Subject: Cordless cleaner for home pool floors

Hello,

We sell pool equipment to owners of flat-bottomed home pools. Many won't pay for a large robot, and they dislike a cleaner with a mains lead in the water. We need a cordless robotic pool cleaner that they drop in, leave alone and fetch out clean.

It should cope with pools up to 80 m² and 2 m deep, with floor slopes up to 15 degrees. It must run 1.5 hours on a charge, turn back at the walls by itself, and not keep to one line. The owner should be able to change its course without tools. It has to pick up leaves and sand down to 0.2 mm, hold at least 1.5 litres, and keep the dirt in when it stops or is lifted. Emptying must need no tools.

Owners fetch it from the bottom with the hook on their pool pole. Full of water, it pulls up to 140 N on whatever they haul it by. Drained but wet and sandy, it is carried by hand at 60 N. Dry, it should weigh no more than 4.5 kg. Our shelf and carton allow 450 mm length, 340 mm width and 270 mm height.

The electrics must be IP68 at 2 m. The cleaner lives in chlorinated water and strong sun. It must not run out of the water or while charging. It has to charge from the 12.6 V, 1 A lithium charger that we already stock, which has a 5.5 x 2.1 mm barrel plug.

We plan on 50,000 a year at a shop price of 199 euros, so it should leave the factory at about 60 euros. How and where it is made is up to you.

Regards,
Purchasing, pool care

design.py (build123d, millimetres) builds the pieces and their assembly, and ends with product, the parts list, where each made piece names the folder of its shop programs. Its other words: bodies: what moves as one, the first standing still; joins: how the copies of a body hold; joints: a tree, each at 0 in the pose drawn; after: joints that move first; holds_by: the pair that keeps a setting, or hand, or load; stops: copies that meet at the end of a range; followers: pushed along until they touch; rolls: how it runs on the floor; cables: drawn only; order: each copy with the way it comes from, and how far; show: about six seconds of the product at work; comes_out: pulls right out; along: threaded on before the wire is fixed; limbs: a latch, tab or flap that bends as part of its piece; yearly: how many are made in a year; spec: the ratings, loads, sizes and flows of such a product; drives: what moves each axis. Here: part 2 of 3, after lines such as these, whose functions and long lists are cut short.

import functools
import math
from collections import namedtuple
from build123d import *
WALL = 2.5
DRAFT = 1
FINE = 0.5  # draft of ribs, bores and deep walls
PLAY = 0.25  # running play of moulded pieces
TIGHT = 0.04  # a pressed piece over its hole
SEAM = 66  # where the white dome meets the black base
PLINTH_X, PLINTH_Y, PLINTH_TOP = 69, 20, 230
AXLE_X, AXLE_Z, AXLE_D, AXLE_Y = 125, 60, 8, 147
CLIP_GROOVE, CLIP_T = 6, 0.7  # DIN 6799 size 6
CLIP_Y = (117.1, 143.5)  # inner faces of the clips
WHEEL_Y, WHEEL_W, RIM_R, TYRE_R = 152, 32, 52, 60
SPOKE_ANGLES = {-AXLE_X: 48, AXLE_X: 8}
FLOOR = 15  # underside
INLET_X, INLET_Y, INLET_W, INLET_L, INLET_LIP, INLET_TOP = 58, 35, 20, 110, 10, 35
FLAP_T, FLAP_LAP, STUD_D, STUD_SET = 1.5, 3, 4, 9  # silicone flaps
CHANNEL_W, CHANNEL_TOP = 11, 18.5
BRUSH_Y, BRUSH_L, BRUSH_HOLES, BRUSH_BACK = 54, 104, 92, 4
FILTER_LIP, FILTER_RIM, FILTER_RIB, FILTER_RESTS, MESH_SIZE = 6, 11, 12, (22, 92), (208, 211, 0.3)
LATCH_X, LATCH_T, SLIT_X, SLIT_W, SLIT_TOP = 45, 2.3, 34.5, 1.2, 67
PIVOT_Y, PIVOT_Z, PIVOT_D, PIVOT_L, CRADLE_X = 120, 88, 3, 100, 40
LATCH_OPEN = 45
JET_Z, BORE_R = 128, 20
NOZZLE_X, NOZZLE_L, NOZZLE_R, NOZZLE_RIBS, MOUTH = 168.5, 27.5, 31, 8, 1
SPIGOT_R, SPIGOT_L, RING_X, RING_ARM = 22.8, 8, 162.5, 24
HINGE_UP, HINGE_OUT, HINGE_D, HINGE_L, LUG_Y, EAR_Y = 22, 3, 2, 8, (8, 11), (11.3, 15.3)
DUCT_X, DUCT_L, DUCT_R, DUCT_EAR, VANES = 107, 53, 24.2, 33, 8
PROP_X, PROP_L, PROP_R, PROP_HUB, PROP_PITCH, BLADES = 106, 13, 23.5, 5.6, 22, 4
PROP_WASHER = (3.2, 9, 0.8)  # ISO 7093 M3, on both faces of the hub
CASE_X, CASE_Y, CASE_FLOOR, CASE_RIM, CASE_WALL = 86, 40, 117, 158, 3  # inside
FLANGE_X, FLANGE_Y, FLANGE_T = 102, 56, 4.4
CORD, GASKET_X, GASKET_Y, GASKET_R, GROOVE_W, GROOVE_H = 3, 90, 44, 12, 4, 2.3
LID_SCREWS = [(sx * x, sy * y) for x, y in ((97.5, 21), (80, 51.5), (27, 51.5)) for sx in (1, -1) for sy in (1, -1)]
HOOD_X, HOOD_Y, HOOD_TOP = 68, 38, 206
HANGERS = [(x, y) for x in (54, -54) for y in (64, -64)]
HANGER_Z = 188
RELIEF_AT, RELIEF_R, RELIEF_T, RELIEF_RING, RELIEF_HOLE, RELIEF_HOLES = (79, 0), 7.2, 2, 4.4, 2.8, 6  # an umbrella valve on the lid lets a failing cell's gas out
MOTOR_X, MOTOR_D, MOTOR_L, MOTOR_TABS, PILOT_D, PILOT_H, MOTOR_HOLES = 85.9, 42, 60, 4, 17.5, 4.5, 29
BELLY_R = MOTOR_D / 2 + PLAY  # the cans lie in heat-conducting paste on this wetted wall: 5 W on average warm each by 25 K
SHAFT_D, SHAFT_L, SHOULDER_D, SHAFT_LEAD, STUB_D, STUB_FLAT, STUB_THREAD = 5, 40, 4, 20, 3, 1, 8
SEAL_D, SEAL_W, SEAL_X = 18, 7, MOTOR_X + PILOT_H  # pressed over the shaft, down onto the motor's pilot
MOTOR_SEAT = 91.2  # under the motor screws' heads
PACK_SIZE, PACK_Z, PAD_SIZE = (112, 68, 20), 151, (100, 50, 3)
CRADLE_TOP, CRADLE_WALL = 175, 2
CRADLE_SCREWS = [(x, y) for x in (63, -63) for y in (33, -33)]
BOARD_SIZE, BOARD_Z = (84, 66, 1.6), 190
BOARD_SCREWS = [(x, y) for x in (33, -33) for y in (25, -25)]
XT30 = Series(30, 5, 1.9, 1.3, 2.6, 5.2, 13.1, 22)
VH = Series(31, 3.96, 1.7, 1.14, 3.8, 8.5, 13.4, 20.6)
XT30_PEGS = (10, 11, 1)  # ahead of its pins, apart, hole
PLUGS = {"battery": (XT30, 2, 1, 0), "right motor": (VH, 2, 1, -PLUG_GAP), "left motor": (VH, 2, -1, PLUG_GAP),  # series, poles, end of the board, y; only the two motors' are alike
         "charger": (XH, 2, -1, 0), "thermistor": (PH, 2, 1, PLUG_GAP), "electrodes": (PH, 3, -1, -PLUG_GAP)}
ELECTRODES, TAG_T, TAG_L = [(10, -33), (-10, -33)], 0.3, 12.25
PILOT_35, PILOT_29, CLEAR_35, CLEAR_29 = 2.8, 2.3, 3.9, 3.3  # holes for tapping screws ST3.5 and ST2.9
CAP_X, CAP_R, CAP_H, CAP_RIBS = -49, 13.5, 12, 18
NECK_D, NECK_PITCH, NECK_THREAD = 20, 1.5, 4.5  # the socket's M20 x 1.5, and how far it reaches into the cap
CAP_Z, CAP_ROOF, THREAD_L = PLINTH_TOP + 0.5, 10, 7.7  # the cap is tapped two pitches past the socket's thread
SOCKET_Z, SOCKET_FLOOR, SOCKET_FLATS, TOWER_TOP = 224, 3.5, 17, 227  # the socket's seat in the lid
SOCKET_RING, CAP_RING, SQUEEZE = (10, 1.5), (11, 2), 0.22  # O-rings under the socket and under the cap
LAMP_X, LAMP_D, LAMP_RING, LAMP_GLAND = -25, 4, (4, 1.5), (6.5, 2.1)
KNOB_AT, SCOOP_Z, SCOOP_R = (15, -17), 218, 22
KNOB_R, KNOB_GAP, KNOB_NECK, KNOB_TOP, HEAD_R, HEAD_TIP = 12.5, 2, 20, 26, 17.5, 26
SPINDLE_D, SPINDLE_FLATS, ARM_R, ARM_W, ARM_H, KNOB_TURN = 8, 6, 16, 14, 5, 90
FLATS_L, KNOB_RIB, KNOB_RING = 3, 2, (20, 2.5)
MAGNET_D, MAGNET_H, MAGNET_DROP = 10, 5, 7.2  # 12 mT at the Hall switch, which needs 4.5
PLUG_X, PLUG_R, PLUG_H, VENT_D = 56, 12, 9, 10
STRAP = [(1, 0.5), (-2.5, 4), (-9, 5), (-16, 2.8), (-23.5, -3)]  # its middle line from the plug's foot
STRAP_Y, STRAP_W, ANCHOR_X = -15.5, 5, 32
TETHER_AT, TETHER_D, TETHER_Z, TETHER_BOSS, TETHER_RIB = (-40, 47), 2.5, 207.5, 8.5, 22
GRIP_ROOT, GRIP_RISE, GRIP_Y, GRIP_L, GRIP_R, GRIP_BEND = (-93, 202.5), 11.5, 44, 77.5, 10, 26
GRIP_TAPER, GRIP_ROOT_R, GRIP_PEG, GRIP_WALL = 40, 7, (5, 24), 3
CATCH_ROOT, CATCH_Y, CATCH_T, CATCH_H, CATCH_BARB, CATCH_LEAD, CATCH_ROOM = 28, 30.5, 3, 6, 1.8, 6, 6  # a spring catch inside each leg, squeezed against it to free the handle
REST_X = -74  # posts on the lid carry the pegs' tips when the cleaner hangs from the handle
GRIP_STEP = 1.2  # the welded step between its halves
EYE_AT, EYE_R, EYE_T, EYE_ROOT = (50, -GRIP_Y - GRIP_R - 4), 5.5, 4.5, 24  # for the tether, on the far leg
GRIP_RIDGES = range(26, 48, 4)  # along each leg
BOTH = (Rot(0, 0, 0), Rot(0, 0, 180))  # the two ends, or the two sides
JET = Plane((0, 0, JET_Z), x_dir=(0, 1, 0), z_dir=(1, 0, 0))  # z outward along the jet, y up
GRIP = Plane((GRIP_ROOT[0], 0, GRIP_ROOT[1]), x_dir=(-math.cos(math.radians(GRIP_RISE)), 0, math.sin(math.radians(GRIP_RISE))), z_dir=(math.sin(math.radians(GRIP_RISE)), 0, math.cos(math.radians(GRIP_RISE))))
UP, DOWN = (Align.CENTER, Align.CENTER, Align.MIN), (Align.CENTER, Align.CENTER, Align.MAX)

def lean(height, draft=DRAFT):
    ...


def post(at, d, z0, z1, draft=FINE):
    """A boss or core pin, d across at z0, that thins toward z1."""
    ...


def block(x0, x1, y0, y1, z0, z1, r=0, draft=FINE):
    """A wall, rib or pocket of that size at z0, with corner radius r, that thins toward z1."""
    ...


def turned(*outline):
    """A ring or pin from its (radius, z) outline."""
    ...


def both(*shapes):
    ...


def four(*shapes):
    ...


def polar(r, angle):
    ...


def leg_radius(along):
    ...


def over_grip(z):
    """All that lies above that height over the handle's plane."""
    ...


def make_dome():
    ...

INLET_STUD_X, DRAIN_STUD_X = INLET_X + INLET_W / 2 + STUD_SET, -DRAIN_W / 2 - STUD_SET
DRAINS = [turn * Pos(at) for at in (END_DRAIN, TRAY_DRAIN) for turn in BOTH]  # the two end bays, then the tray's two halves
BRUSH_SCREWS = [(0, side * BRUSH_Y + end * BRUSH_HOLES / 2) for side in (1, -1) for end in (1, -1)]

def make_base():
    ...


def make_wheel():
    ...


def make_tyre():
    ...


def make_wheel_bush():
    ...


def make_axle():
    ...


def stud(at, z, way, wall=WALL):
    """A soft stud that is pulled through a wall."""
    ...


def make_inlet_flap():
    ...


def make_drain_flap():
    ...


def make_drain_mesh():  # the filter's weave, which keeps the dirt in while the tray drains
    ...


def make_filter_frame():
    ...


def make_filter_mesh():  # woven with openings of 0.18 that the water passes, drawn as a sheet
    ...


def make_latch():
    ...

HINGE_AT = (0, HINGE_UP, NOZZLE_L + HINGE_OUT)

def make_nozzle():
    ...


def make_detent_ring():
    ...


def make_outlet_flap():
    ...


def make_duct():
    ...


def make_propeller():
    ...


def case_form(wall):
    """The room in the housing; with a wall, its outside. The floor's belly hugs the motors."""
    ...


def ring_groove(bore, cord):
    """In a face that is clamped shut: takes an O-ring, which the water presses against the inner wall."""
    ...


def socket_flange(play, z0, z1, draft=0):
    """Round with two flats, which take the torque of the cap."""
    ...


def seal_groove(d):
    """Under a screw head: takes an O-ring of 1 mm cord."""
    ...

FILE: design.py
def end_bores():
    """Motor pilot, seal seat, motor screws and duct screws of one end wall."""
    inside, pilot, seat, mouth = MOTOR_X - 1, PILOT_D / 2 + 0.05, SEAL_D / 2, SEAL_X + 2 * SEAL_W + 0.7
    bores = [turned((0, inside), (pilot, inside), (pilot, SEAL_X), (seat, SEAL_X), (seat, mouth - 0.7), (seat + 0.3, mouth), (seat + 0.3, mouth + 1), (0, mouth + 1))]
    for side in (1, -1):
        bores += [post((side * MOTOR_HOLES / 2, 0), 4.2, inside, MOTOR_SEAT + 1, 0), Pos(side * MOTOR_HOLES / 2, 0, MOTOR_SEAT) * seal_groove(4)]
        bores += [post((side * DUCT_EAR, 0), PILOT_35, DUCT_X, CASE_X + CASE_WALL + 1)]
    return [JET * bore for bore in bores]


@functools.cache
def make_housing():
    end = CASE_X + CASE_WALL - 1
    with BuildPart() as housing:
        add(case_form(CASE_WALL))
        add(block(-FLANGE_X, FLANGE_X, -FLANGE_Y, FLANGE_Y, CASE_RIM, CASE_RIM - FLANGE_T, 16, DRAFT))
        add(both(JET * post((0, 0), SEAL_D + 4.6, end, SEAL_X + 2 * SEAL_W + 0.7)))  # seal bosses
        add(four(JET * post((MOTOR_HOLES / 2, 0), 10, end, MOTOR_SEAT, 3), JET * post((DUCT_EAR, 0), 7, DUCT_X, end, -FINE)))
        add(four(JET * post((MOTOR_HOLES / 2, 0), 8.4, MOTOR_SEAT, DUCT_X, -FINE)), mode=Mode.SUBTRACT)  # room for the screws' heads
        add(case_form(0), mode=Mode.SUBTRACT)
        add(four(block(MOTOR_X, CASE_X + 1.5, MOTOR_HOLES / 2 - 4, MOTOR_HOLES / 2 + 4, JET_Z - BELLY_R, JET_Z + 5, draft=0) & case_form(1)))  # square pads for the motors
        add(four(*(block(x, x + 1.3, CASE_Y - 12, CASE_Y + 1, PACK_Z, CASE_FLOOR - 1, draft=-FINE) for x in (24, 46))))  # ribs under the battery
        add([post(at, 7, PACK_Z, CASE_FLOOR - 1, -FINE) for at in CRADLE_SCREWS])
        add([post(at, PILOT_29, PACK_Z, PACK_Z - 10) for at in CRADLE_SCREWS], mode=Mode.SUBTRACT)
        add([post(at, 3.4, CASE_FLOOR - CASE_WALL - 0.1, PACK_Z - 10 - CASE_WALL) for at in CRADLE_SCREWS], mode=Mode.SUBTRACT)  # cored from outside
        add(both(*end_bores()), mode=Mode.SUBTRACT)
        with BuildSketch(Plane.XY.offset(CASE_RIM)):  # gasket groove
            RectangleRounded(2 * GASKET_X + GROOVE_W, 2 * GASKET_Y + GROOVE_W, GASKET_R + GROOVE_W / 2)
            RectangleRounded(2 * GASKET_X - GROOVE_W, 2 * GASKET_Y - GROOVE_W, GASKET_R - GROOVE_W / 2, mode=Mode.SUBTRACT)
        extrude(amount=-GROOVE_H, mode=Mode.SUBTRACT)
        add([post(at, CLEAR_35, CASE_RIM - FLANGE_T - 0.1, CASE_RIM + 1, -FINE) for at in LID_SCREWS], mode=Mode.SUBTRACT)
        add([post(at, 4.2, CASE_FLOOR + 1, CASE_FLOOR - CASE_WALL - 1, 0) for at in ELECTRODES], mode=Mode.SUBTRACT)
        add([Location((*at, CASE_FLOOR - CASE_WALL), (180, 0, 0)) * seal_groove(4) for at in ELECTRODES], mode=Mode.SUBTRACT)
    return housing.part


@functools.cache
def make_lid():
    plate, wall = CASE_RIM + CASE_WALL, CASE_WALL
    with BuildPart() as lid:
        with BuildSketch(Plane.XY.offset(CASE_RIM)):
            RectangleRounded(2 * FLANGE_X, 2 * FLANGE_Y, 16)
            for x, y in HANGERS:
                with Locations((x, y - math.copysign(6, y))):
                    SlotOverall(30, 18, rotation=90)
        extrude(amount=wall)
        add(block(-HOOD_X - wall, HOOD_X + wall, -HOOD_Y - wall, HOOD_Y + wall, CASE_RIM + 1, HOOD_TOP, 9, DRAFT))
        add(block(-CASE_X - 0.25, CASE_X + 0.25, PLAY - CASE_Y, CASE_Y - PLAY, CASE_RIM, CASE_RIM - 3, 8, 5))  # spigot
        add(block(1.6 - CASE_X, CASE_X - 1.6, -HOOD_Y - 0.1, HOOD_Y + 0.1, CASE_RIM, CASE_RIM - 4, 6.3, -DRAFT), mode=Mode.SUBTRACT)
        add(post((CAP_X, 0), NECK_D + 4.6, HOOD_TOP - 1, TOWER_TOP, DRAFT))  # tower of the charging socket
        add([post(at, 7.2, CASE_RIM + 1, CASE_RIM + 12) for at in LID_SCREWS])
        add([post(at, 14, CASE_RIM + 1, HANGER_Z, DRAFT) for at in HANGERS])
        add(four(block(HOOD_X + 2, CASE_X + 4, 9, 10.6, plate - 1, plate + 7)))  # ribs
        add(four(block(HANGERS[0][0] - 1, HANGERS[0][0] + 1, HOOD_Y + 1, HANGERS[0][1] - 5.5, plate - 1, HANGER_Z - 6)))  # webs that tie the hangers to the hood
        add([Pos(REST_X, side * GRIP_Y) * block(-x, x, -y, y, plate - 1, HOOD_TOP) - over_grip(-GRIP_PEG[0] - PLAY) for side in (1, -1) for x, y in ((1, 5), (5, 1))])  # rests for the handle's pegs
        add(block(-HOOD_X, HOOD_X, -HOOD_Y, HOOD_Y, CASE_RIM - 0.1, HOOD_TOP - wall, 6, DRAFT), mode=Mode.SUBTRACT)
        add(post((CAP_X, 0), NECK_D - 0.6, HOOD_TOP - wall - 1, SOCKET_Z - SOCKET_FLOOR), mode=Mode.SUBTRACT)
        add(Pos(CAP_X, 0) * socket_flange(0.2, SOCKET_Z, TOWER_TOP + 1, -DRAFT), mode=Mode.SUBTRACT)
        add(Pos(CAP_X, 0, SOCKET_Z) * ring_groove(*SOCKET_RING), mode=Mode.SUBTRACT)
        add(post((CAP_X, 0), 8.1, SOCKET_Z - SOCKET_FLOOR - 1, SOCKET_Z + 0.5, -FINE), mode=Mode.SUBTRACT)
        add(post((LAMP_X, 0), LAMP_GLAND[0], HOOD_TOP - LAMP_GLAND[1], HOOD_TOP + 1, -FINE), mode=Mode.SUBTRACT)  # for the light pipe's O-ring
        add(post((LAMP_X, 0), LAMP_D + 0.4, HOOD_TOP + 1, HOOD_TOP - 4, 0), mode=Mode.SUBTRACT)
        add([post(at, PILOT_35, CASE_RIM, CASE_RIM + 9.5) for at in LID_SCREWS], mode=Mode.SUBTRACT)
        add([post(at, 9.2, CASE_RIM - 1, HANGER_Z - wall, DRAFT) for at in HANGERS], mode=Mode.SUBTRACT)
        add([post(at, CLEAR_35, HANGER_Z + 1, HANGER_Z - 4, 0) for at in HANGERS], mode=Mode.SUBTRACT)
        add(post(RELIEF_AT, STUD_D, CASE_RIM - 0.1, plate + 1, 0), mode=Mode.SUBTRACT)  # for the relief valve's stud, and round it the holes that the valve covers
        add([Pos(RELIEF_AT) * post(polar(RELIEF_RING, (k + 0.5) * 360 / RELIEF_HOLES), RELIEF_HOLE, CASE_RIM - 0.1, plate + 1) for k in range(RELIEF_HOLES)], mode=Mode.SUBTRACT)
    return lid.part


def make_relief_valve():  # moulded hollow, and drawn flat, as its stud pulls it onto the lid
    with BuildPart() as valve:
        add(turned((0, 0), (RELIEF_R, 0), (RELIEF_R, 0.8), (RELIEF_R - 2, RELIEF_T), (0, RELIEF_T)))
        add(stud((0, 0), 0, -1, CASE_WALL))
    return valve.part


def lead_notch():
    """The way for the battery's leads through the cradle's end."""
    return block(PACK_SIZE[0] / 2 - 2, PACK_SIZE[0] / 2 + 5, -22, 22, -1, 16, draft=3)


def make_battery_cradle():
    x, y, high = PACK_SIZE[0] / 2 + 0.6, PACK_SIZE[1] / 2 + 0.6, CRADLE_TOP - PACK_Z
    with BuildPart() as cradle:
        add(block(-x - CRADLE_WALL, x + CRADLE_WALL, -y - CRADLE_WALL, y + CRADLE_WALL, 0, high, 3, DRAFT))
        add(four(block(x, CRADLE_SCREWS[0][0] + 4, CRADLE_SCREWS[0][1] - 6, y + CRADLE_WALL - 0.1, 0, WALL, 1, DRAFT)))  # feet
        add([post(at, 6.4, high - 1, BOARD_Z - PACK_Z) for at in BOARD_SCREWS])
        add(block(-x, x, -y, y, -1, high - CRADLE_WALL, 1, DRAFT), mode=Mode.SUBTRACT)
        add(lead_notch(), mode=Mode.SUBTRACT)
        add([post(at, CLEAR_29, -1, WALL + 1, 0) for at in CRADLE_SCREWS], mode=Mode.SUBTRACT)
        add([post(at, PILOT_29, BOARD_Z - PACK_Z, high + 6) for at in BOARD_SCREWS], mode=Mode.SUBTRACT)
        add([post(at, 3.2, high - CRADLE_WALL, high + 4.5) for at in BOARD_SCREWS], mode=Mode.SUBTRACT)
    return cradle.part


def make_battery_pad():
    with BuildPart() as pad:
        with BuildSketch():
            RectangleRounded(*PAD_SIZE[:2], 4)
        extrude(amount=PAD_SIZE[2])
    return pad.part


def make_control_board():
    with BuildPart() as board:
        with BuildSketch():
            RectangleRounded(*BOARD_SIZE[:2], 3)
            with Locations(*BOARD_SCREWS):
                Circle(1.6, mode=Mode.SUBTRACT)
            for series, poles, end, y in PLUGS.values():
                with Locations((end * series.x, y)), GridLocations(0, series.pitch, 1, poles):
                    Circle(series.hole / 2, mode=Mode.SUBTRACT)
            with Locations((XT30.x + XT30_PEGS[0], 0)), GridLocations(0, XT30_PEGS[1], 1, 2):
                Circle(XT30_PEGS[2] / 2, mode=Mode.SUBTRACT)
        extrude(amount=BOARD_SIZE[2])
    return board.part


def make_light_pipe():
    with BuildPart() as pipe:
        add(turned((0, -10), (LAMP_D / 2, -10), (LAMP_D / 2 + 0.1, 0), (LAMP_D, 0), (LAMP_D, 1.5), (LAMP_D / 2 + 0.1, 1.5), (LAMP_D / 2 - 0.1, PLINTH_TOP - HOOD_TOP - 0.5),
                   (LAMP_D / 2 - 0.6, PLINTH_TOP - HOOD_TOP), (0, PLINTH_TOP - HOOD_TOP)))
    return pipe.part


# ---------------------------------------------------------------- top fittings and handle

def knob_head(wall):
    """A drop that points the way."""
    r, tip, far = HEAD_R - wall, 5 - wall, HEAD_TIP - 5
    c, s = (r - tip) / far, math.sqrt(1 - ((r - tip) / far) ** 2)
    with BuildSketch(Plane.XY.offset(KNOB_NECK - bool(wall))) as outline:
        with BuildLine():
            back = ThreePointArc((r * c, r * s), (-r, 0), (r * c, -r * s))
            point = ThreePointArc((far + tip * c, -tip * s), (far + tip, 0), (far + tip * c, tip * s))
            Line(back @ 1, point @ 0)
            Line(point @ 1, back @ 0)
        make_face()
    return outline.sketch


ARM_TOP = -WALL - 0.05


def make_knob():
    with BuildPart() as knob:
        extrude(knob_head(0), KNOB_TOP - KNOB_NECK, taper=DRAFT)
        with BuildSketch(Plane.XZ):  # the head falls toward its pointer
            with BuildLine():
                crown = ThreePointArc((-HEAD_R - 1, KNOB_TOP - 0.1), (6, KNOB_TOP - 0.7), (HEAD_TIP + 1, KNOB_TOP - 2))
                Polyline(crown @ 1, (HEAD_TIP + 1, KNOB_TOP + 1), (-HEAD_R - 1, KNOB_TOP + 1), crown @ 0)
            make_face()
        extrude(amount=HEAD_R + 1, both=True, mode=Mode.SUBTRACT)
        extrude(knob_head(2), 3.2, taper=DRAFT, mode=Mode.SUBTRACT)
        add(post((0, 0), 2 * KNOB_R + 0.3, KNOB_TOP - 3, KNOB_GAP))
        add(post((0, 0), 2 * KNOB_R - 4.6, 0, KNOB_NECK + 2.2), mode=Mode.SUBTRACT)
        add(post((0, 0), SPINDLE_D, ARM_TOP, KNOB_TOP - 3, -FINE))  # spindle
        add(block(-KNOB_RIB / 2, KNOB_RIB / 2, 1.5 - KNOB_R, KNOB_R - 1.5, KNOB_GAP, KNOB_TOP - 3, draft=-FINE))  # runs between the dome's stops
        with BuildSketch(Plane.XY.offset(ARM_TOP)):
            Circle(SPINDLE_D / 2 - 0.1)
            Rectangle(SPINDLE_D, SPINDLE_FLATS, mode=Mode.INTERSECT)
        extrude(amount=-FLATS_L)
        add(post((0, 0), PILOT_35, ARM_TOP - FLATS_L, KNOB_NECK + 2.2), mode=Mode.SUBTRACT)
    return knob.part


def make_magnet_arm():
    with BuildPart() as arm:
        with BuildSketch():
            with Locations((-ARM_R / 2, 0)):
                SlotCenterToCenter(ARM_R, ARM_W)
        extrude(amount=-ARM_H, taper=DRAFT)
        add(post((-ARM_R, 0), ARM_W - 0.4, -1, -MAGNET_DROP - 1.3, DRAFT))
        add(post((-ARM_R, 0), MAGNET_D + 0.2, -MAGNET_DROP, 1, -FINE), mode=Mode.SUBTRACT)  # the magnet is potted in this cup
        with BuildSketch():
            Circle(SPINDLE_D / 2)
            Rectangle(SPINDLE_D + 1, SPINDLE_FLATS + 0.2, mode=Mode.INTERSECT)
        extrude(amount=-FLATS_L, mode=Mode.SUBTRACT)
        add(block(2 - ARM_R + MAGNET_D / 2, -SPINDLE_D / 2 - 1.6, -5, 5, 0.1, -FLATS_L, 1, DRAFT), mode=Mode.SUBTRACT)
        add(post((0, 0), CLEAR_35, 0, -ARM_H - 1, 0), mode=Mode.SUBTRACT)
    return arm.part


def make_charging_cap(tapped=True):
    minor = (NECK_D - NECK_PITCH) / 2
    thread = [(NECK_D / 2, 0.3), (NECK_D / 2, THREAD_L), (minor + 0.01, THREAD_L)] if tapped else [(NECK_D / 2, 0.3), (minor + 0.07, 1)]
    with BuildPart() as cap:
        add(post((0, 0), 2 * CAP_R, 0, CAP_H, 2))
        fillet(cap.edges().sort_by(Axis.Z)[-1], 4.5)
        with BuildSketch(Plane.XZ, mode=Mode.PRIVATE) as groove:  # a flute, which runs out over the shoulder
            Polygon((CAP_R - 0.55, -1), (CAP_R + 1, -1), (CAP_R + 1, CAP_H + 1), (CAP_R - 4.5, CAP_H + 1), (CAP_R - 3.8, CAP_H - 0.6), (CAP_R - 1.9, CAP_H - 2.2), (CAP_R - 0.9, CAP_H - 4.5), align=None)
        flute = extrude(groove.sketch, 1, both=True, mode=Mode.PRIVATE) & block(0, CAP_R + 2, -0.6, 0.6, -2, CAP_H + 2, draft=-DRAFT)
        add([Rot(0, 0, (k + 0.5) * 360 / CAP_RIBS) * flute for k in range(CAP_RIBS)], mode=Mode.SUBTRACT)
        add(turned((0, 0), (NECK_D / 2 + 0.3, 0), *thread, (minor - 0.02, CAP_ROOF), (0, CAP_ROOF)), mode=Mode.SUBTRACT)  # the roof squeezes the socket's O-ring, and lands on its rim
    return cap.part


def make_vent_plug():
    anchor, foot = (ANCHOR_X - PLUG_X, STRAP_Y), SCOOP_Z - PLINTH_TOP
    with BuildPart() as plug:
        add(turned((0, 0), (PLUG_R, 0), (PLUG_R, 1.3), (PLUG_R - 1.2, PLUG_H), (0, PLUG_H)))
        fillet(plug.edges().sort_by(Axis.Z)[-1], 5)
        add(turned((0, -1), (PLUG_R - 2.4, -1), (PLUG_R - 3.2, PLUG_H - 4), (PLUG_R - 5, PLUG_H - WALL), (0, PLUG_H - WALL)), mode=Mode.SUBTRACT)
        add(turned((0, PLUG_H - 1), (VENT_D / 2 + 0.2, PLUG_H - 1), (VENT_D / 2, 0), (VENT_D / 2, -WALL), (VENT_D / 2 + 0.4, -WALL - 0.1), (VENT_D / 2 - 0.8, -WALL - 2.5), (0, -WALL - 2.5)))
        add(post((0, 0), VENT_D - 3.6, -WALL - 3, PLUG_H - WALL, 2), mode=Mode.SUBTRACT)
        add(post((0, 0), 2, PLUG_H + 1, 0, 0), mode=Mode.SUBTRACT)  # bleeds the air as the cleaner sinks
        add(block(-1.5, 4, STRAP_Y - STRAP_W / 2 - 0.3, 1.5 - PLUG_R, 0, 1.5, draft=3))
        with BuildSketch(Plane.XZ.offset(-STRAP_Y)):
            with BuildLine():
                middle = Spline(*STRAP, mode=Mode.PRIVATE)
                sides = [[middle @ (k / 8) + (middle % (k / 8)).rotate(Axis.Z, turn) * 0.7 for k in range(9)] for turn in (90, -90)]
                top, under = Spline(*sides[0]), Spline(*sides[1])
                Line(top @ 0, under @ 0)
                Line(top @ 1, under @ 1)
            make_face()
        extrude(amount=STRAP_W / 2, both=True)
        add(post(anchor, 6, STRAP[-1][1] + 1, foot, 2))
        add(stud(anchor, foot, -1))
    return plug.part


@functools.cache
def handle_form(wall):
    """The handle as one solid; with a wall, the air in it."""
    r, straight, peg_r, peg_l = GRIP_R - wall, GRIP_L - GRIP_BEND, GRIP_PEG[0] - wall, GRIP_PEG[1] - wall
    with BuildPart() as leg:
        with BuildSketch():
            with BuildLine():
                swell = Spline(*[(s, leg_radius(s) - wall) for s in (GRIP_TAPER, GRIP_TAPER / 2, wall / 2)], tangents=[(-1, 0), (-1, -0.17)])
                Polyline(swell @ 1, (-1.6 + wall / 3, peg_r), (2 - peg_l, peg_r), (-peg_l, peg_r - 1), (-peg_l, 0), (straight, 0), (straight, r), swell @ 0)
            make_face()
        revolve(axis=Axis.X)
        if not wall:
            with BuildSketch(mode=Mode.PRIVATE) as ridges:
                with Locations(*[(s, leg_radius(s) - 0.1) for s in GRIP_RIDGES]):
                    Trapezoid(2.2, 1, 55)
            add(revolve(ridges.sketch, Axis.X, 180, mode=Mode.PRIVATE) & block(0, straight, -7, 7, 0, GRIP_R + 1, draft=5))
    with BuildPart() as part:
        with BuildLine() as bow:
            first = JernArc((straight, GRIP_Y), (1, 0), GRIP_BEND, -90)
            bar = Line(first @ 1, (GRIP_L, GRIP_BEND - GRIP_Y))
            JernArc(bar @ 1, (0, -1), GRIP_BEND, -90)
        with BuildSketch(Plane((straight, GRIP_Y, 0), x_dir=(0, 1, 0), z_dir=(1, 0, 0))):
            Circle(r)
        sweep(path=bow.line)
        add([Pos(0, y) * leg.part for y in (GRIP_Y, -GRIP_Y)])
        if not wall:
            with BuildSketch():
                with Locations(EYE_AT):
                    Circle(EYE_R)
                    Polygon((-EYE_ROOT / 2, 8), polar(EYE_R - 0.05, 220), polar(EYE_R - 0.05, -40), (EYE_ROOT / 2, 8), align=None)
                    Circle(TETHER_D / 2 + 0.75, mode=Mode.SUBTRACT)
            extrude(amount=EYE_T / 2, both=True, taper=2)
    return part.part.solid()


def handle_half(keep):
    with BuildPart() as half:
        add(handle_form(0))
        add(handle_form(GRIP_WALL), mode=Mode.SUBTRACT)
        split(bisect_by=Plane.XY, keep=keep)
    return half.part


def handle_plan(wall):
    return section(handle_form(wall), Plane.XY, mode=Mode.PRIVATE)


def make_handle_top():
    with BuildPart() as top:
        add(handle_half(Keep.TOP))
        extrude(handle_plan(GRIP_WALL / 2 + 0.1) - handle_plan(GRIP_WALL), GRIP_STEP, dir=(0, 0, -1))  # tongue, as it is when its energy director has melted
    return top.part


def handle_catch():
    """A spring arm beside a leg. Its root stands in line with the barb, so that a pull doesn't bend it open."""
    barb, root = -WALL - 2.5, CATCH_Y - CATCH_BARB / 2 - CATCH_T / 2
    with BuildPart() as catch:
        with BuildSketch():
            Polygon((CATCH_ROOT + 7, GRIP_Y - GRIP_R + 2.5), (CATCH_ROOT + 3, GRIP_Y - GRIP_R + 2.5), (CATCH_ROOT + 3, root + CATCH_T + 1), (CATCH_ROOT + 2, root + CATCH_T), (0, CATCH_Y + CATCH_T),
                    (barb - CATCH_LEAD, CATCH_Y + CATCH_T), (barb - CATCH_LEAD, CATCH_Y + 0.6), (barb - 1.8, CATCH_Y - CATCH_BARB), (barb, CATCH_Y - CATCH_BARB), (barb, CATCH_Y), (0, CATCH_Y),
                    (CATCH_ROOT + 2, root), (CATCH_ROOT + 7, root + 1.5), align=None)
        extrude(amount=CATCH_H, dir=(0, 0, -1), taper=FINE)
        with BuildSketch(Plane.XZ.offset(0.1 - CATCH_Y)):  # the barb's face lies flat on the dome's wall
            Polygon((barb, 0), (barb - lean(CATCH_H, GRIP_RISE + DRAFT), -CATCH_H), (barb + 1, -CATCH_H), (barb + 1, 0), align=None)
        extrude(amount=CATCH_BARB + 1, mode=Mode.SUBTRACT)
    return catch.part.solid()


def make_handle_bottom():
    with BuildPart() as bottom:
        add([handle_catch(), handle_catch().mirror(Plane.XZ)])
        add(handle_form(GRIP_WALL / 2), mode=Mode.SUBTRACT)
        add(handle_half(Keep.BOTTOM))
        extrude(handle_plan(GRIP_WALL / 2), GRIP_STEP, dir=(0, 0, -1), mode=Mode.SUBTRACT)  # rebate
    return bottom.part


# ---------------------------------------------------------------- bought parts

def make_motor():
    with BuildPart() as motor:
        Cylinder(MOTOR_D / 2, MOTOR_L - 6, align=DOWN)
        fillet(motor.edges().sort_by(Axis.Z)[-1], 1)
        Cylinder(MOTOR_D / 2 - 0.5, MOTOR_L, align=DOWN)  # brush cap
        Cylinder(PILOT_D / 2, PILOT_H, align=UP)
        with Locations((0, 0, -MOTOR_L)):
            Cylinder(PILOT_D / 2, MOTOR_TABS - 1, align=DOWN)  # rear bearing
            with GridLocations(MOTOR_HOLES, 0, 2, 1):
                Box(0.5, 4.8, MOTOR_TABS, align=DOWN)  # terminals
        with Locations((0, 0, PILOT_H)):
            Cylinder(SHAFT_D / 2 + 0.02, MOTOR_L, align=DOWN, mode=Mode.SUBTRACT)
        with GridLocations(MOTOR_HOLES, 0, 2, 1):
            Cylinder(2, 6, align=DOWN, mode=Mode.SUBTRACT)
        with Locations((MOTOR_D / 2, 0, 14 - MOTOR_L), (-MOTOR_D / 2, 0, 14 - MOTOR_L)):
            Box(5, 14, 8, mode=Mode.SUBTRACT)  # cooling windows
    return motor.part


def make_motor_shaft():
    """Thread and flat lie on a thin stub that the seals' lips don't touch; a cone leads the lips onto the journal."""
    shoulder, foot = PROP_X - PROP_WASHER[2] - MOTOR_X, PILOT_H - MOTOR_L + 0.1
    cone = (SHAFT_D - SHOULDER_D) / 2 / math.tan(math.radians(SHAFT_LEAD))
    with BuildPart() as shaft:
        add(turned((0, foot), (SHAFT_D / 2, foot), (SHAFT_D / 2, shoulder - cone), (SHOULDER_D / 2, shoulder), (STUB_D / 2, shoulder), (STUB_D / 2, SHAFT_L - 0.3), (STUB_D / 2 - 0.3, SHAFT_L), (0, SHAFT_L)))
        add(block(-STUB_D, STUB_D, STUB_FLAT, STUB_D, shoulder + 0.3, SHAFT_L + 1, draft=0), mode=Mode.SUBTRACT)
    return shaft.part


def make_shaft_seal():
    r, big = SHAFT_D / 2, SEAL_D / 2
    with BuildPart() as seal:
        add(turned((big - 0.4, 0), (big, 0.6), (big, SEAL_W - 0.6), (big - 0.4, SEAL_W), (big - 1.4, SEAL_W), (big - 1.5, 1.7), (r + 1.8, 1.7), (r + 1.6, 3), (r + 2.2, 4), (r + 2, 5.6), (r + 1.3, 5.6), (r, 4.3), (r + 1.2, 1.7), (r + 1.3, 0)))
    return seal.part


def make_battery_pack():
    long, wide, high = PACK_SIZE
    with BuildPart() as pack:
        with BuildSketch(Plane.XZ):
            with Locations((0, high / 2)):
                RectangleRounded(long, high, 9)
            with Locations((0, -0.5), (0, high + 0.5)), GridLocations(long / 6, 0, 5, 1):
                Circle(1.2, mode=Mode.SUBTRACT)  # the sleeve dips between the six cells
        extrude(amount=wide / 2, both=True)
    return pack.part


def make_gasket():
    with BuildPart() as gasket:
        with BuildSketch(mode=Mode.PRIVATE) as outline:
            RectangleRounded(2 * GASKET_X, 2 * GASKET_Y, GASKET_R)
        way = outline.sketch.face().outer_wire()
        with BuildSketch(Plane(way @ 0, z_dir=way % 0)):
            Circle(CORD / 2)
        sweep(path=way)
    return gasket.part


def make_brush_strip():
    with BuildPart() as brush:
        Box(CHANNEL_W - 1, BRUSH_L, BRUSH_BACK, align=DOWN)
        with GridLocations(0, BRUSH_HOLES, 1, 2):
            Cylinder(CLEAR_29 / 2, 2 * BRUSH_BACK, mode=Mode.SUBTRACT)
        add([post((0, 6 * k), 3, 1 - BRUSH_BACK, -CHANNEL_TOP, -3) for k in range(-6, 7)])  # tufts, as they stand on the floor: trimmed 0.5 longer, they bear 0.7 N and drag 0.2
    return brush.part


def make_charging_socket():  # takes a 5.5 x 2.1 barrel plug
    high, thread, nose, flange = CAP_Z + CAP_ROOF - SOCKET_Z, CAP_Z + NECK_THREAD - SOCKET_Z, (NECK_D - NECK_PITCH) / 2 - 0.3, TOWER_TOP + 0.5 - SOCKET_Z
    with BuildPart() as socket:
        add(turned((0, -13), (3.25, -13), (3.25, -8), (4, -8), (4, flange), (NECK_D / 2, flange), (NECK_D / 2, thread), (nose, thread + 0.6), (nose, high), (4.4, high), (4.4, high - 1), (2.9, high - 1),
                   (2.9, high - 10.5), (1, high - 10.5), (1, high - 2), (0, high - 2)))
        add(socket_flange(0, 0, flange))
        add(Pos(0, 0, high) * ring_groove(*CAP_RING), mode=Mode.SUBTRACT)
    return socket.part


def bent_pins(series, long, poles=2):
    """The contacts of a side-entry socket: up through the board, and out along x."""
    half, high = series.pin / 2, series.high
    with BuildPart() as pins:
        for k in range(poles):
            with BuildSketch(Plane.XZ.offset((k - (poles - 1) / 2) * series.pitch)):
                Polygon((-half, -3.2), (half, -3.2), (half, high - half), (long, high - half), (long, high + half), (half, high + half), (-half, high - half), align=None)
            extrude(amount=half, both=True)
    return pins.part.solids()


def xt30_nose(tight):
    """Square at plus and pointed at minus, so that it goes in one way only."""
    y, z = 4.3 + tight / 2, 2 + tight / 2
    with BuildPart() as nose:
        with BuildSketch(Plane.YZ.offset(XT30.front)):
            with Locations((0, XT30.high)):
                Polygon((y, -z), (y, z), (1.2 - y, z), (-y, z - 1.2), (-y, 1.2 - z), (1.2 - y, -z), align=None)
        extrude(amount=-7)
    return nose.part.solid()


def make_battery_socket():
    ahead, apart, hole = XT30_PEGS
    with BuildPart() as socket:
        add(block(4.1, XT30.front, -4.95, 4.95, 0, XT30.tall, draft=0))
        add(block(ahead - 1, ahead + 1, -apart / 2 - 0.4, apart / 2 + 0.4, 0, 1.5, draft=0))
        add([post((ahead, side * apart / 2), hole - 0.3, 0, -3, 0) for side in (1, -1)])
        add(xt30_nose(0), mode=Mode.SUBTRACT)
        add(bent_pins(XT30, XT30.front - 1))
    return socket.part


def make_battery_plug():
    with BuildPart() as plug:
        add(xt30_nose(TIGHT))
        add(block(XT30.front, XT30.end, -5.1, 5.1, 0, XT30.tall, draft=0))
        add(bent_pins(XT30, XT30.front), mode=Mode.SUBTRACT)
    return plug.part


def make_power_socket():
    with BuildPart() as socket:
        add(block(4, 7.2, -3.93, 3.93, 0, VH.tall, draft=0))
        with BuildSketch(Plane.XZ):  # the wall that the plug's latch hooks over
            Polygon((7, 7.2), (VH.front, 7.2), (VH.front, 8), (11.4, 8.9), (11.4, 8.3), (7, 8.3), align=None)
        extrude(amount=2.9, both=True)
        add(bent_pins(VH, 14.9))
    return socket.part


def make_power_plug():
    with BuildPart() as plug:
        add(block(7.2, VH.end, -3.93, 3.93, 0.4, 7.1, draft=0))
        with BuildSketch(Plane.XZ):  # latch
            Polygon((14.5, 7), (16, 7), (16, 9), (19, 9), (19, 9.9), (9.6, 9.9), (9.6, 9), (10.6, 8.35), (11.35, 8.35), (11.35, 9), (14.5, 9), align=None)
        extrude(amount=2, both=True)
        add(bent_pins(VH, 15.5), mode=Mode.SUBTRACT)
    return plug.part


def shrouded_socket(series, poles):
    half, back = (poles + 1) * series.pitch / 2 - 0.05, series.front / 4
    with BuildPart() as socket:
        add(block(0.6, series.front, -half, half, 0, series.tall, draft=0))
        add(block(back, series.end, 0.8 - half, half - 0.8, 1, series.tall - 0.9, draft=0), mode=Mode.SUBTRACT)
        add(block(back + 1.8, series.end, 2.2 - half, half - 2.2, series.high, series.tall + 1, draft=0), mode=Mode.SUBTRACT)  # keyway
        add(bent_pins(series, series.front - 1.2, poles))
    return socket.part


def shrouded_plug(series, poles):
    half, back, tight = (poles + 1) * series.pitch / 2 - 0.05, series.front / 4, TIGHT / 2
    with BuildPart() as plug:
        add(block(back, series.end, 0.8 - half - tight, half - 0.8 + tight, 1 - tight, series.tall - 0.9 + tight, draft=0))
        add(block(back + 2.1, series.end, 2.3 - half, half - 2.3, series.high, series.tall - 0.1, draft=0))  # key
        add(block(series.end - 1, series.end, -half, half, 1, series.tall - 0.1, draft=0))  # grip
        add(bent_pins(series, series.front - 0.7, poles), mode=Mode.SUBTRACT)
    return plug.part


def make_signal_socket():
    return shrouded_socket(*PLUGS["charger"][:2])


def make_signal_plug():
    return shrouded_plug(*PLUGS["charger"][:2])


def make_thermistor_socket():
    return shrouded_socket(*PLUGS["thermistor"][:2])

def make_thermistor_plug():
    return shrouded_plug(*PLUGS["thermistor"][:2])


def make_electrode_socket():
    return shrouded_socket(*PLUGS["electrodes"][:2])


def make_electrode_plug():
    return shrouded_plug(*PLUGS["electrodes"][:2])


def pan_screw(d, long, head, high, point):
    with BuildPart() as screw:
        add(turned((0, -long), (d / 2 - 0.5 * point, -long), (d / 2, point - long), (d / 2, 0), (head / 2, 0), (head / 2, 0.55 * high), (head / 3, high), (0, high)))
        for turn in (0, 90):
            add(Rot(0, 0, turn) * block(-0.3 * head, 0.3 * head, -0.07 * head, 0.07 * head, high, 0.4 * high, draft=0), mode=Mode.SUBTRACT)
    return screw.part


def tapping_screw(d, long):
    return pan_screw(d, long, 1.9 * d, 0.83 * d, 0.8 * d)


def nut(d, flats, high, collar=0):
    with BuildPart() as part:
        with BuildSketch():
            RegularPolygon(flats / 2, 6, major_radius=False)
        extrude(amount=high)
        if collar:
            Cylinder(flats / 2 - 0.3, high + collar, align=UP)
        Cylinder(d / 2, 4 * high, mode=Mode.SUBTRACT)
    return part.part


def make_propeller_washer():
    bore, outside, thick = PROP_WASHER
    with BuildPart() as washer:
        Cylinder(outside / 2, thick, align=UP)
        Cylinder(bore / 2, 3 * thick, mode=Mode.SUBTRACT)
    return washer.part


def make_axle_clip():
    with BuildPart() as clip:
        with BuildSketch():
            Circle(6)
            Circle(CLIP_GROOVE / 2, mode=Mode.SUBTRACT)
            Polygon((2.6, 0), (4, 7), (-4, 7), (-2.6, 0), align=None, mode=Mode.SUBTRACT)
        extrude(amount=CLIP_T)
    return clip.part


def make_solder_tag():
    with BuildPart() as tag:
        with BuildSketch():
            Circle(3.5)
            with Locations((TAG_L / 2, 0)):
                SlotCenterToCenter(TAG_L, 3.5)
            Circle(2.15, mode=Mode.SUBTRACT)
            with Locations((TAG_L, 0)):
                Circle(0.8, mode=Mode.SUBTRACT)
        extrude(amount=TAG_T)
    return tag.part


def o_ring(bore, cord):
    with BuildPart() as ring:
        Torus((bore + cord) / 2, cord / 2)
    return ring.part


def pin(d, long):
    with BuildPart() as part:
        Cylinder(d / 2, long, align=UP)
        chamfer(part.edges().filter_by(GeomType.CIRCLE), min(d, long) / 10)
    return part.part


def knurled_pin(d, long, knurl):
    """A hinge pin with a straight knurl, 3 long, from that height: 0.2 over its hole."""
    with BuildPart() as part:
        add(pin(d, long))
        with BuildSketch(Plane.XY.offset(knurl)):
            with PolarLocations(0.4 * d + 0.04, 12, 15):
                RegularPolygon(0.1 * d + 0.04, 3)
        extrude(amount=3)
    return part.part


# ---------------------------------------------------------------- assembly

FLIP = Rot(180, 0, 0)
ENDS = [turn * JET.location for turn in BOTH]  # right, left
CORNERS = [(x, side) for side in (-1, 1) for x in (-AXLE_X, AXLE_X)]  # near left, near right, far left, far right


def on_board(plug):
    series, _, end, y = PLUGS[plug]
    return Pos(end * series.x, y, BOARD_Z + BOARD_SIZE[2]) * BOTH[end < 0]


def in_groove(z, ring):
    return Pos(CAP_X, 0, z - ring[1] * (1 - SQUEEZE) / 2)


def on_axle(x, side, y, turn=0):
    return Pos(x, side * y, AXLE_Z) * Rot(-90 * side, 0, 0) * Rot(0, 0, turn)


if __name__ == "__main__":
    wheel, tyre, bush, axle, clip = make_wheel(), make_tyre(), make_wheel_bush(), make_axle(), make_axle_clip()
    inlet_flap, drain_flap, drain_mesh, brush = make_inlet_flap(), make_drain_flap(), make_drain_mesh(), make_brush_strip()
    latch, latch_pin, flap_pin = make_latch(), knurled_pin(PIVOT_D, PIVOT_L, PIVOT_L / 2 + LATCH_X - 3), knurled_pin(HINGE_D, HINGE_L, 0.4)
    nozzle, ring, outlet_flap, duct, propeller = make_nozzle(), make_detent_ring(), make_outlet_flap(), make_duct(), make_propeller()
    motor, shaft, seal, prop_washer, prop_nut = make_motor(), make_motor_shaft(), make_shaft_seal(), make_propeller_washer(), nut(3, 5.5, 2.4, 1.6)
    long_screw, short_screw, brush_screw, small_screw = tapping_screw(3.5, 13), tapping_screw(3.5, 9.5), tapping_screw(2.9, 13), tapping_screw(2.9, 9.5)
    m4_screw, tag, electrode_nut = pan_screw(4, 10, 8, 3.1, 0.5), make_solder_tag(), nut(4, 7, 3.2, 1.8)
    screw_ring = o_ring(4, 1)
    power_socket, power_plug = make_power_socket(), make_power_plug()
    assembly = Compound(children=[
        Location() * make_base(),  # Base-1
        *[Pos(x, 0, AXLE_Z) * Rot(90, 0, 0) * axle for x in (-AXLE_X, AXLE_X)],  # Axle
        *[on_axle(x, side, y) * clip for y in CLIP_Y for x, side in CORNERS],  # Axle clip
        *[on_axle(x, side, WHEEL_Y) * bush for x, side in CORNERS],  # Wheel bush
        *[on_axle(x, side, WHEEL_Y, SPOKE_ANGLES[x]) * wheel for x, side in CORNERS],  # Wheel
        *[on_axle(x, side, WHEEL_Y, SPOKE_ANGLES[x]) * tyre for x, side in CORNERS],  # Tyre
        *[turn * Pos(INLET_STUD_X, INLET_Y, INLET_TOP) * Rot(0, 0, 180) * inlet_flap for turn in BOTH],  # Inlet flap
        *[place * Pos(DRAIN_STUD_X, 0, FLOOR) * FLIP * drain_flap for place in DRAINS],  # Drain flap
        *[place * Pos(0, 0, FLOOR + WALL - MESH_SIZE[2]) * drain_mesh for place in DRAINS[2:]],  # Drain mesh
        *[turn * Pos(0, BRUSH_Y, CHANNEL_TOP) * brush for turn in BOTH],  # Brush strip
        *[Pos(*at, CHANNEL_TOP - BRUSH_BACK) * FLIP * brush_screw for at in BRUSH_SCREWS],  # Brush screw
        Pos(0, 0, SEAM - WALL) * make_filter_frame(),  # Filter frame-1
        Pos(0, 0, SEAM - WALL - MESH_SIZE[2]) * make_filter_mesh(),  # Filter mesh-1
        Location() * make_dome(),  # Dome-1
        *[turn * Pos(0, PIVOT_Y, PIVOT_Z) * latch for turn in BOTH],  # Latch
        *[turn * Pos(-PIVOT_L / 2, PIVOT_Y, PIVOT_Z) * Rot(0, 90, 0) * latch_pin for turn in BOTH],  # Latch pin
        *[end * Pos(0, 0, NOZZLE_X) * nozzle for end in ENDS],  # Nozzle
        *[end * Pos(0, 0, RING_X) * ring for end in ENDS],  # Detent ring
        *[end * Pos(0, 0, NOZZLE_X) * Pos(HINGE_AT) * outlet_flap for end in ENDS],  # Outlet flap
        *[end * Pos(side * EAR_Y[1], 0, NOZZLE_X) * Pos(HINGE_AT) * Rot(0, -90 * side, 0) * flap_pin for end in ENDS for side in (1, -1)],  # Flap pin
        Location() * make_housing(),  # Housing-1
        *[end * Pos(0, 0, SEAL_X + k * SEAL_W) * seal for k in (0, 1) for end in ENDS],  # Shaft seal
        *[end * Pos(0, 0, MOTOR_X) * motor for end in ENDS],  # Motor
        *[end * Pos(0, 0, MOTOR_X) * shaft for end in ENDS],  # Motor shaft
        *[end * Pos(side * MOTOR_HOLES / 2, 0, MOTOR_SEAT - 0.4) * screw_ring for end in ENDS for side in (1, -1)],  # Screw O-ring
        *[end * Pos(side * MOTOR_HOLES / 2, 0, MOTOR_SEAT) * m4_screw for end in ENDS for side in (1, -1)],  # Motor screw
        *[end * Pos(0, 0, PROP_X) * propeller for end in ENDS],  # Propeller
        *[end * Pos(0, 0, x) * prop_washer for x in (PROP_X - PROP_WASHER[2], PROP_X + PROP_L) for end in ENDS],  # Propeller washer
        *[end * Pos(0, 0, PROP_X + PROP_L + PROP_WASHER[2]) * prop_nut for end in ENDS],  # Propeller nut
        *[end * Pos(0, 0, DUCT_X) * duct for end in ENDS],  # Duct
        *[end * Pos(side * DUCT_EAR, 0, DUCT_X + WALL) * long_screw for end in ENDS for side in (1, -1)],  # Duct screw
        *[Pos(*at, CASE_FLOOR - CASE_WALL) * FLIP * m4_screw for at in ELECTRODES],  # Water electrode
        *[Pos(*at, CASE_FLOOR - CASE_WALL + 0.4) * screw_ring for at in ELECTRODES],  # Electrode O-ring
        *[Pos(*at, CASE_FLOOR) * Rot(0, 0, 90) * tag for at in ELECTRODES],  # Solder tag
        *[Pos(*at, CASE_FLOOR + TAG_T) * electrode_nut for at in ELECTRODES],  # Electrode nut
        Pos(0, 0, PACK_Z) * make_battery_pack(),  # Battery pack-1
        Pos(0, 0, CRADLE_TOP - CRADLE_WALL - PAD_SIZE[2]) * make_battery_pad(),  # Battery pad-1
        Pos(0, 0, PACK_Z) * make_battery_cradle(),  # Battery cradle-1
        *[Pos(*at, PACK_Z + WALL) * small_screw for at in CRADLE_SCREWS],  # Cradle screw
        Pos(0, 0, BOARD_Z) * make_control_board(),  # Control board-1
        *[Pos(*at, BOARD_Z + BOARD_SIZE[2]) * small_screw for at in BOARD_SCREWS],  # Board screw
        on_board("battery") * make_battery_socket(),  # Battery socket-1
        on_board("battery") * make_battery_plug(),  # Battery plug-1
        *[on_board(plug) * power_socket for plug in ("right motor", "left motor")],  # Power socket
        *[on_board(plug) * power_plug for plug in ("right motor", "left motor")],  # Power plug
        on_board("charger") * make_signal_socket(),  # Signal socket-1
        on_board("charger") * make_signal_plug(),  # Signal plug-1
        on_board("thermistor") * make_thermistor_socket(),  # Thermistor socket-1
        on_board("thermistor") * make_thermistor_plug(),  # Thermistor plug-1
        on_board("electrodes") * make_electrode_socket(),  # Electrode socket-1
        on_board("electrodes") * make_electrode_plug(),  # Electrode plug-1
        Pos(0, 0, CASE_RIM - GROOVE_H / 2) * make_gasket(),  # Gasket-1
        Location() * make_lid(),  # Lid-1
        Pos(*RELIEF_AT, CASE_RIM + CASE_WALL) * make_relief_valve(),  # Relief valve-1
        *[Pos(*at, CASE_RIM - FLANGE_T) * FLIP * long_screw for at in LID_SCREWS],  # Lid screw
        *[Pos(*at, HANGER_Z - CASE_WALL) * FLIP * long_screw for at in HANGERS],  # Dome screw
        Pos(CAP_X, 0, SOCKET_Z) * make_charging_socket(),  # Charging socket-1
        in_groove(SOCKET_Z, SOCKET_RING) * o_ring(*SOCKET_RING),  # Socket O-ring-1
        Pos(CAP_X, 0, SOCKET_Z - SOCKET_FLOOR) * FLIP * nut(8, 13, 4),  # Socket nut-1
        Pos(LAMP_X, 0, HOOD_TOP) * make_light_pipe(),  # Light pipe-1
        Pos(LAMP_X, 0, HOOD_TOP - LAMP_GLAND[1] + LAMP_RING[1] / 2) * o_ring(*LAMP_RING),  # Light pipe O-ring-1
        Pos(CAP_X, 0, CAP_Z) * make_charging_cap(),  # Charging cap-1
        in_groove(CAP_Z + CAP_ROOF, CAP_RING) * o_ring(*CAP_RING),  # Cap O-ring-1
        Pos(*KNOB_AT, SCOOP_Z) * make_knob(),  # Knob-1
        Pos(*KNOB_AT, SCOOP_Z + KNOB_GAP / 2) * o_ring(*KNOB_RING),  # Knob O-ring-1
        Pos(*KNOB_AT, SCOOP_Z + ARM_TOP) * make_magnet_arm(),  # Magnet arm-1
        Pos(KNOB_AT[0] - ARM_R, KNOB_AT[1], SCOOP_Z + ARM_TOP - MAGNET_DROP) * pin(MAGNET_D, MAGNET_H),  # Magnet-1
        Pos(*KNOB_AT, SCOOP_Z + ARM_TOP - ARM_H) * FLIP * short_screw,  # Knob screw-1
        Pos(PLUG_X, 0, PLINTH_TOP) * make_vent_plug(),  # Vent plug-1
        GRIP.location * make_handle_bottom(),  # Handle bottom-1
        GRIP.location * make_handle_top(),  # Handle top-1
    ])

WHITE, BLACK, BLUE = "#f4f4f2 plastic", "#141416 plastic", "#0a9fdc plastic"
MOTOR = "brushed DC motor 755, 12 V 30 W, 3500 rpm, with a built-in thermal protector; stainless shaft 5 x 40, its end turned down to 3 with a flat and M3"
SIDES, JETS = ("far", "near"), ("right", "left")
WHEELS = ("near left wheel", "near right wheel", "far left wheel", "far right wheel")


def made(name, material, finish, **more):
    return {name: {"folder": name.lower().replace(" ", "_"), "material": material, "finish": finish, **more}}


def stainless(name, size, **more):
    return {name: {"bought": size, "material": "stainless steel 316", "finish": "stainless steel", **more}}


def rubber_ring(name, size):
    return {name: {"bought": size, "material": "rubber EPDM", "finish": "black rubber"}}


def copies(name, count):
    return [f"{name}-{k + 1}" for k in range(count)]


def spot(place, *at):
    return [round(v, 3) for v in (place * Pos(*at)).position]


def way(place, *along):
    return [round(b - a, 4) for a, b in zip(spot(place, 0, 0, 0), spot(place, *along))]


def put(names, come_from, travel):
    return {"put": [names] if isinstance(names, str) else names, "from": list(come_from), "travel": travel}


def run(d, *corners):
    """Points and directions along straight stretches, with a bend of 3.3 diameters' radius at each corner."""
    corners = [Vector(corner) for corner in corners]
    ways = [(b - a).normalized() for a, b in zip(corners, corners[1:])]
    points = [(corners[0], ways[0])]
    for corner, before, after in zip(corners[1:], ways, ways[1:]):
        reach = 3.3 * d * math.tan(math.radians(before.get_angle(after) / 2))
        points += [(corner - before * reach, before), (corner + after * reach, after)]
    return [[[round(v, 2) for v in at], [round(v, 3) for v in along]] for at, along in (*points, (corners[-1], ways[-1]))]


def wire(d, colour, *corners, turn=BOTH[0]):
    return {"d": d, "finish": f"{colour} plastic", "through": [["top", *point] for point in run(d, *(spot(turn, *corner) for corner in corners))]}


# The harness: wires of 0.75 mm2 for the battery and the motors, 0.25 mm2 for the rest.
POWER_D, SIGNAL_D, DROP_X, UNDER_PACK = 2, 1.3, 63, PACK_Z - 3.2
LOOP_X, LOOP_TOP, LOOP_FOOT = -20, BOARD_Z - 4, CRADLE_TOP + 2  # the charging lead's slack, folded under the board
PACK_END = (PACK_SIZE[0] / 2, PACK_Z + PACK_SIZE[2] / 2)
TAB_X, TAB_Y, TAB_TOP = MOTOR_X - MOTOR_L - MOTOR_TABS + 1.5, MOTOR_HOLES / 2, JET_Z + 2.4


def outlet(plug, pole):
    """Where the wire of an outer pole, -1 or 1, leaves that plug."""
    series, poles, end, y = PLUGS[plug]
    return end * (series.x + series.end), y + pole * (poles - 1) * series.pitch / 2, BOARD_Z + BOARD_SIZE[2] + series.high


def pack_lead(d, colour, x, y, z):
    return wire(d, colour, (x, y, z), (DROP_X, y, z), (DROP_X, y, PACK_END[1]), (PACK_END[0], y, PACK_END[1]))


def motor_lead(colour, pole, turn):
    x, y, z = outlet("right motor", pole)
    last = [(TAB_X, y, UNDER_PACK), (TAB_X, -TAB_Y, TAB_TOP)] if pole < 0 else [(TAB_X, y, UNDER_PACK), (TAB_X, TAB_Y, UNDER_PACK - 3), (TAB_X, TAB_Y, TAB_TOP)]
    return wire(POWER_D, colour, (x, y, z), (DROP_X, y, z), (DROP_X, y, UNDER_PACK), *last, turn=turn)


def charging_lead(colour, pole):  # with a loop, so that it can be plugged in before the lid goes on
    x, y, z = outlet("charger", pole)
    return wire(SIGNAL_D, colour, (x, y, z), (CAP_X - 3, y, z), (CAP_X - 3, y, LOOP_TOP), (LOOP_X, y, LOOP_TOP), (LOOP_X, y, LOOP_FOOT), (-DROP_X, y, LOOP_FOOT),
                (-DROP_X, y, HOOD_TOP - 6), (CAP_X, y, HOOD_TOP - 6), (CAP_X, y, SOCKET_Z - 13))


def electrode_lead(pole, at):
    (x, y, z), eye = outlet("electrodes", pole), at[1] + TAG_L
    return wire(SIGNAL_D, "blue", (x, y, z), (-DROP_X, y, z), (-DROP_X, eye + 1.2 * (pole + 1), UNDER_PACK), (at[0], eye + 1.2 * (pole + 1), UNDER_PACK), (at[0], eye, CASE_FLOOR + TAG_T))


def tether():  # knotted over the handle's eye and under the dome
    x, y = TETHER_AT
    points = run(TETHER_D, spot(GRIP.location, *EYE_AT, EYE_T / 2), spot(GRIP.location, *EYE_AT, -12), (x - 45, y + 37, SCOOP_Z - 24), (x - 5, y + 24, SCOOP_Z - 4), (x, y, PLINTH_TOP + 3), (x, y, TETHER_Z))
    return {"d": TETHER_D, "finish": "#0a9fdc fabric", "through": [["handle" if k < 3 else "top", *point] for k, point in enumerate(points)]}


ABOVE, BELOW = (0, 0, 1), (0, 0, -1)
OUT = [way(end, 0, 0, 1) for end in ENDS]
CONNECTORS = dict(zip(PLUGS, ("Battery {}-1", "Power {}-1", "Power {}-2", "Signal {}-1", "Thermistor {}-1", "Electrode {}-1")))
SOCKETS, PLUG_COPIES = ([name.format(half) for name in CONNECTORS.values()] for half in ("socket", "plug"))
SEALED_UNIT = ["Housing-1", "Lid-1", "Gasket-1", "Battery pack-1", "Battery pad-1", "Battery cradle-1", "Control board-1", "Charging socket-1", "Socket nut-1", "Light pipe-1",
               "Socket O-ring-1", "Cap O-ring-1", "Light pipe O-ring-1", "Relief valve-1",
               *copies("Shaft seal", 4), *copies("Motor", 2), *copies("Screw O-ring", 4), *copies("Motor screw", 4), *copies("Duct", 2), *copies("Duct screw", 4),
               *copies("Water electrode", 2), *copies("Electrode O-ring", 2), *copies("Solder tag", 2), *copies("Electrode nut", 2), *copies("Cradle screw", 4),
               *copies("Board screw", 4), *SOCKETS, *PLUG_COPIES, *copies("Lid screw", 12), *copies("Dome screw", 4)]
LATCHES_OPEN = {**{f"{side} tongue": 5 for side in SIDES}, **{f"{side} latch": LATCH_OPEN for side in SIDES}}
CATCH_SQUEEZE = 4.5

product = {
    "name": "Cordless robotic pool cleaner",
    "yearly": 50000,
    "pieces": {
        **made("Dome", "ASA", WHITE),
        **made("Base", "ABS", BLACK),
        **made("Latch", "ASA", BLUE),
        **made("Wheel", "PP", BLUE),
        **made("Tyre", "TPE", "black rubber"),
        **made("Wheel bush", "acetal (POM)", BLACK),
        **made("Axle", "stainless steel 316", "stainless steel"),
        **made("Inlet flap", "silicone", "#c8ccd0 plastic"),
        **made("Drain flap", "silicone", "#c8ccd0 plastic"),
        **made("Drain mesh", "fabric", "#e8eaea plastic"),  # woven polyester
        **made("Filter frame", "PP-GF30", "#8a9096 plastic"),
        **made("Filter mesh", "fabric", "#e8eaea plastic"),  # woven PP
        **made("Nozzle", "ABS", BLACK),
        **made("Detent ring", "acetal (POM)", WHITE),
        **made("Outlet flap", "ASA", "#e4e8e8 plastic"),
        **made("Duct", "ABS", "#3a3c40 plastic"),
        **made("Propeller", "PP-GF30", "#d8d8d0 plastic"),
        **made("Housing", "PC-ABS V0", "#55595e plastic"),
        **made("Lid", "PC-ABS V0", "#55595e plastic"),
        **made("Relief valve", "silicone", "#c8ccd0 plastic"),
        **made("Battery cradle", "ABS V0", BLACK),
        **made("Battery pad", "foam", "dark grey foam"),
        **made("Control board", "FR4", "green"),
        **made("Light pipe", "PC", "clear"),
        **made("Knob", "ASA", BLUE),
        **made("Magnet arm", "ABS", BLACK),
        **made("Charging cap", "ASA", BLUE, threads=[{"male": False, "d": NECK_D, "pitch": NECK_PITCH, "from": [0, 0, 0], "to": [0, 0, THREAD_L]}]),
        **made("Vent plug", "TPE", BLUE),
        **made("Handle top", "ASA", BLUE),
        **made("Handle bottom", "ASA", BLUE),
        "Motor": {"bought": MOTOR, "material": "steel", "finish": "zinc steel", "grams": 300,
                  "threads": [{"male": False, "d": 4, "pitch": 0.7, "from": [x, 0, 0], "to": [x, 0, -5]} for x in (MOTOR_HOLES / 2, -MOTOR_HOLES / 2)]},
        "Motor shaft": {"bought": MOTOR, "material": "stainless steel 316", "finish": "stainless steel", "grams": 15,
                        "threads": [{"male": True, "d": STUB_D, "pitch": 0.5, "from": [0, 0, SHAFT_L - STUB_THREAD], "to": [0, 0, SHAFT_L]}]},
        "Shaft seal": {"bought": "rotary shaft seal 5 x 18 x 7, type A, NBR, stainless spring", "material": "rubber NBR", "finish": "black rubber", "grams": 2},
        "Battery pack": {"bought": "lithium-ion pack 3S2P 18650, 11.1 V 5.2 Ah, with protection board and thermistor, all in a 0.1 mm PVC sleeve welded watertight, its leads set in sealant", "material": "lithium cells in PVC sleeve", "finish": "#2456b0 plastic", "grams": 295},
        "Gasket": {"bought": "O-ring 160 x 3, silicone", "material": "silicone", "finish": "#c8502a rubber", "grams": 4},
        "Brush strip": {"bought": "strip brush 104 mm, soft nylon bristles 0.1 x 15 in a PP back", "material": "PP", "finish": BLACK, "grams": 6},
        "Charging socket": {"bought": "waterproof DC socket 5.5 x 2.1, 3 A, M20 x 1.5 cap thread, flange with two flats, M8 x 1 tail", "material": "PA66 with gold-plated contacts", "finish": BLACK, "grams": 6,
                            "threads": [{"male": True, "d": NECK_D, "pitch": NECK_PITCH, "from": [0, 0, TOWER_TOP + 0.5 - SOCKET_Z], "to": [0, 0, CAP_Z + NECK_THREAD + 0.6 - SOCKET_Z]},
                                        {"male": True, "d": 8, "pitch": 1, "from": [0, 0, 0], "to": [0, 0, -8]}]},
        "Battery socket": {"bought": "Amass XT30PW-M connector, 2 poles, side entry, 15 A", "material": "PA66 with gold-plated brass pins", "finish": "#e8c020 plastic", "grams": 1.2},
        "Battery plug": {"bought": "Amass XT30U-F plug, 15 A", "material": "PA66", "finish": "#e8c020 plastic", "grams": 1},
        "Power socket": {"bought": "JST B2PS-VH header, 2 poles, side entry, 10 A", "material": "PA66 with tinned brass pins", "finish": WHITE, "grams": 0.8},
        "Power plug": {"bought": "JST VHR-2N plug with crimp contacts, 10 A", "material": "PA66", "finish": WHITE, "grams": 0.9},
        "Signal socket": {"bought": "JST S2B-XH-A header, 2 poles, side entry, 3 A", "material": "PA66 with tinned brass pins", "finish": WHITE, "grams": 0.3},
        "Signal plug": {"bought": "JST XHP-2 plug with crimp contacts, 3 A", "material": "PA66", "finish": WHITE, "grams": 0.3},
        "Thermistor socket": {"bought": "JST S2B-PH-K header, 2 poles, side entry, 2 A", "material": "PA66 with tinned brass pins", "finish": WHITE, "grams": 0.15},
        "Thermistor plug": {"bought": "JST PHR-2 plug with crimp contacts, 2 A", "material": "PA66", "finish": WHITE, "grams": 0.15},
        "Electrode socket": {"bought": "JST S3B-PH-K header, 3 poles, side entry, 2 A", "material": "PA66 with tinned brass pins", "finish": WHITE, "grams": 0.2},
        "Electrode plug": {"bought": "JST PHR-3 plug with crimp contacts, 2 A", "material": "PA66", "finish": WHITE, "grams": 0.2},
        "Magnet": {"bought": "MAGNET 10x5"},
        "Solder tag": {"bought": "solder tag M4, straight", "material": "brass, tinned", "finish": "tinned", "grams": 0.147},
        **rubber_ring("Screw O-ring", "ORING 4x1"),
        **rubber_ring("Electrode O-ring", "ORING 4x1"),
        **rubber_ring("Light pipe O-ring", "ORING 4x1.5"),
        **rubber_ring("Socket O-ring", "ORING 10x1.5"),
        **rubber_ring("Cap O-ring", "ORING 11x2"),
        "Knob O-ring": {"bought": "ORING 20x2.5", "material": "silicone", "finish": "black rubber"},  # soft, 40 Shore A: it only brakes the knob
        **stainless("Axle clip", "DIN6799 6"),
        **stainless("Latch pin", "knurled hinge pin 3 x 100", grams=5.6),
        **stainless("Flap pin", "knurled hinge pin 2 x 8", grams=0.2),
        **stainless("Motor screw", "ISO7045 M4x10"),  # locked by a dry nylon patch, which the housing's plastic bears
        **stainless("Propeller washer", "large washer ISO7093 M3, 9 x 0.8", grams=0.35),
        **stainless("Propeller nut", "ISO10511 M3"),
        **stainless("Water electrode", "ISO7045 M4x10"),
        **stainless("Electrode nut", "ISO10511 M4"),
        **stainless("Socket nut", "ISO4035 M8x1"),
        **stainless("Lid screw", "TAPPING 3.5x13"),
        **stainless("Dome screw", "TAPPING 3.5x13"),
        **stainless("Duct screw", "TAPPING 3.5x13"),
        **stainless("Knob screw", "TAPPING 3.5x9.5"),
        **stainless("Brush screw", "TAPPING 2.9x13"),
        **stainless("Cradle screw", "TAPPING 2.9x9.5"),
        **stainless("Board screw", "TAPPING 2.9x9.5"),
    },
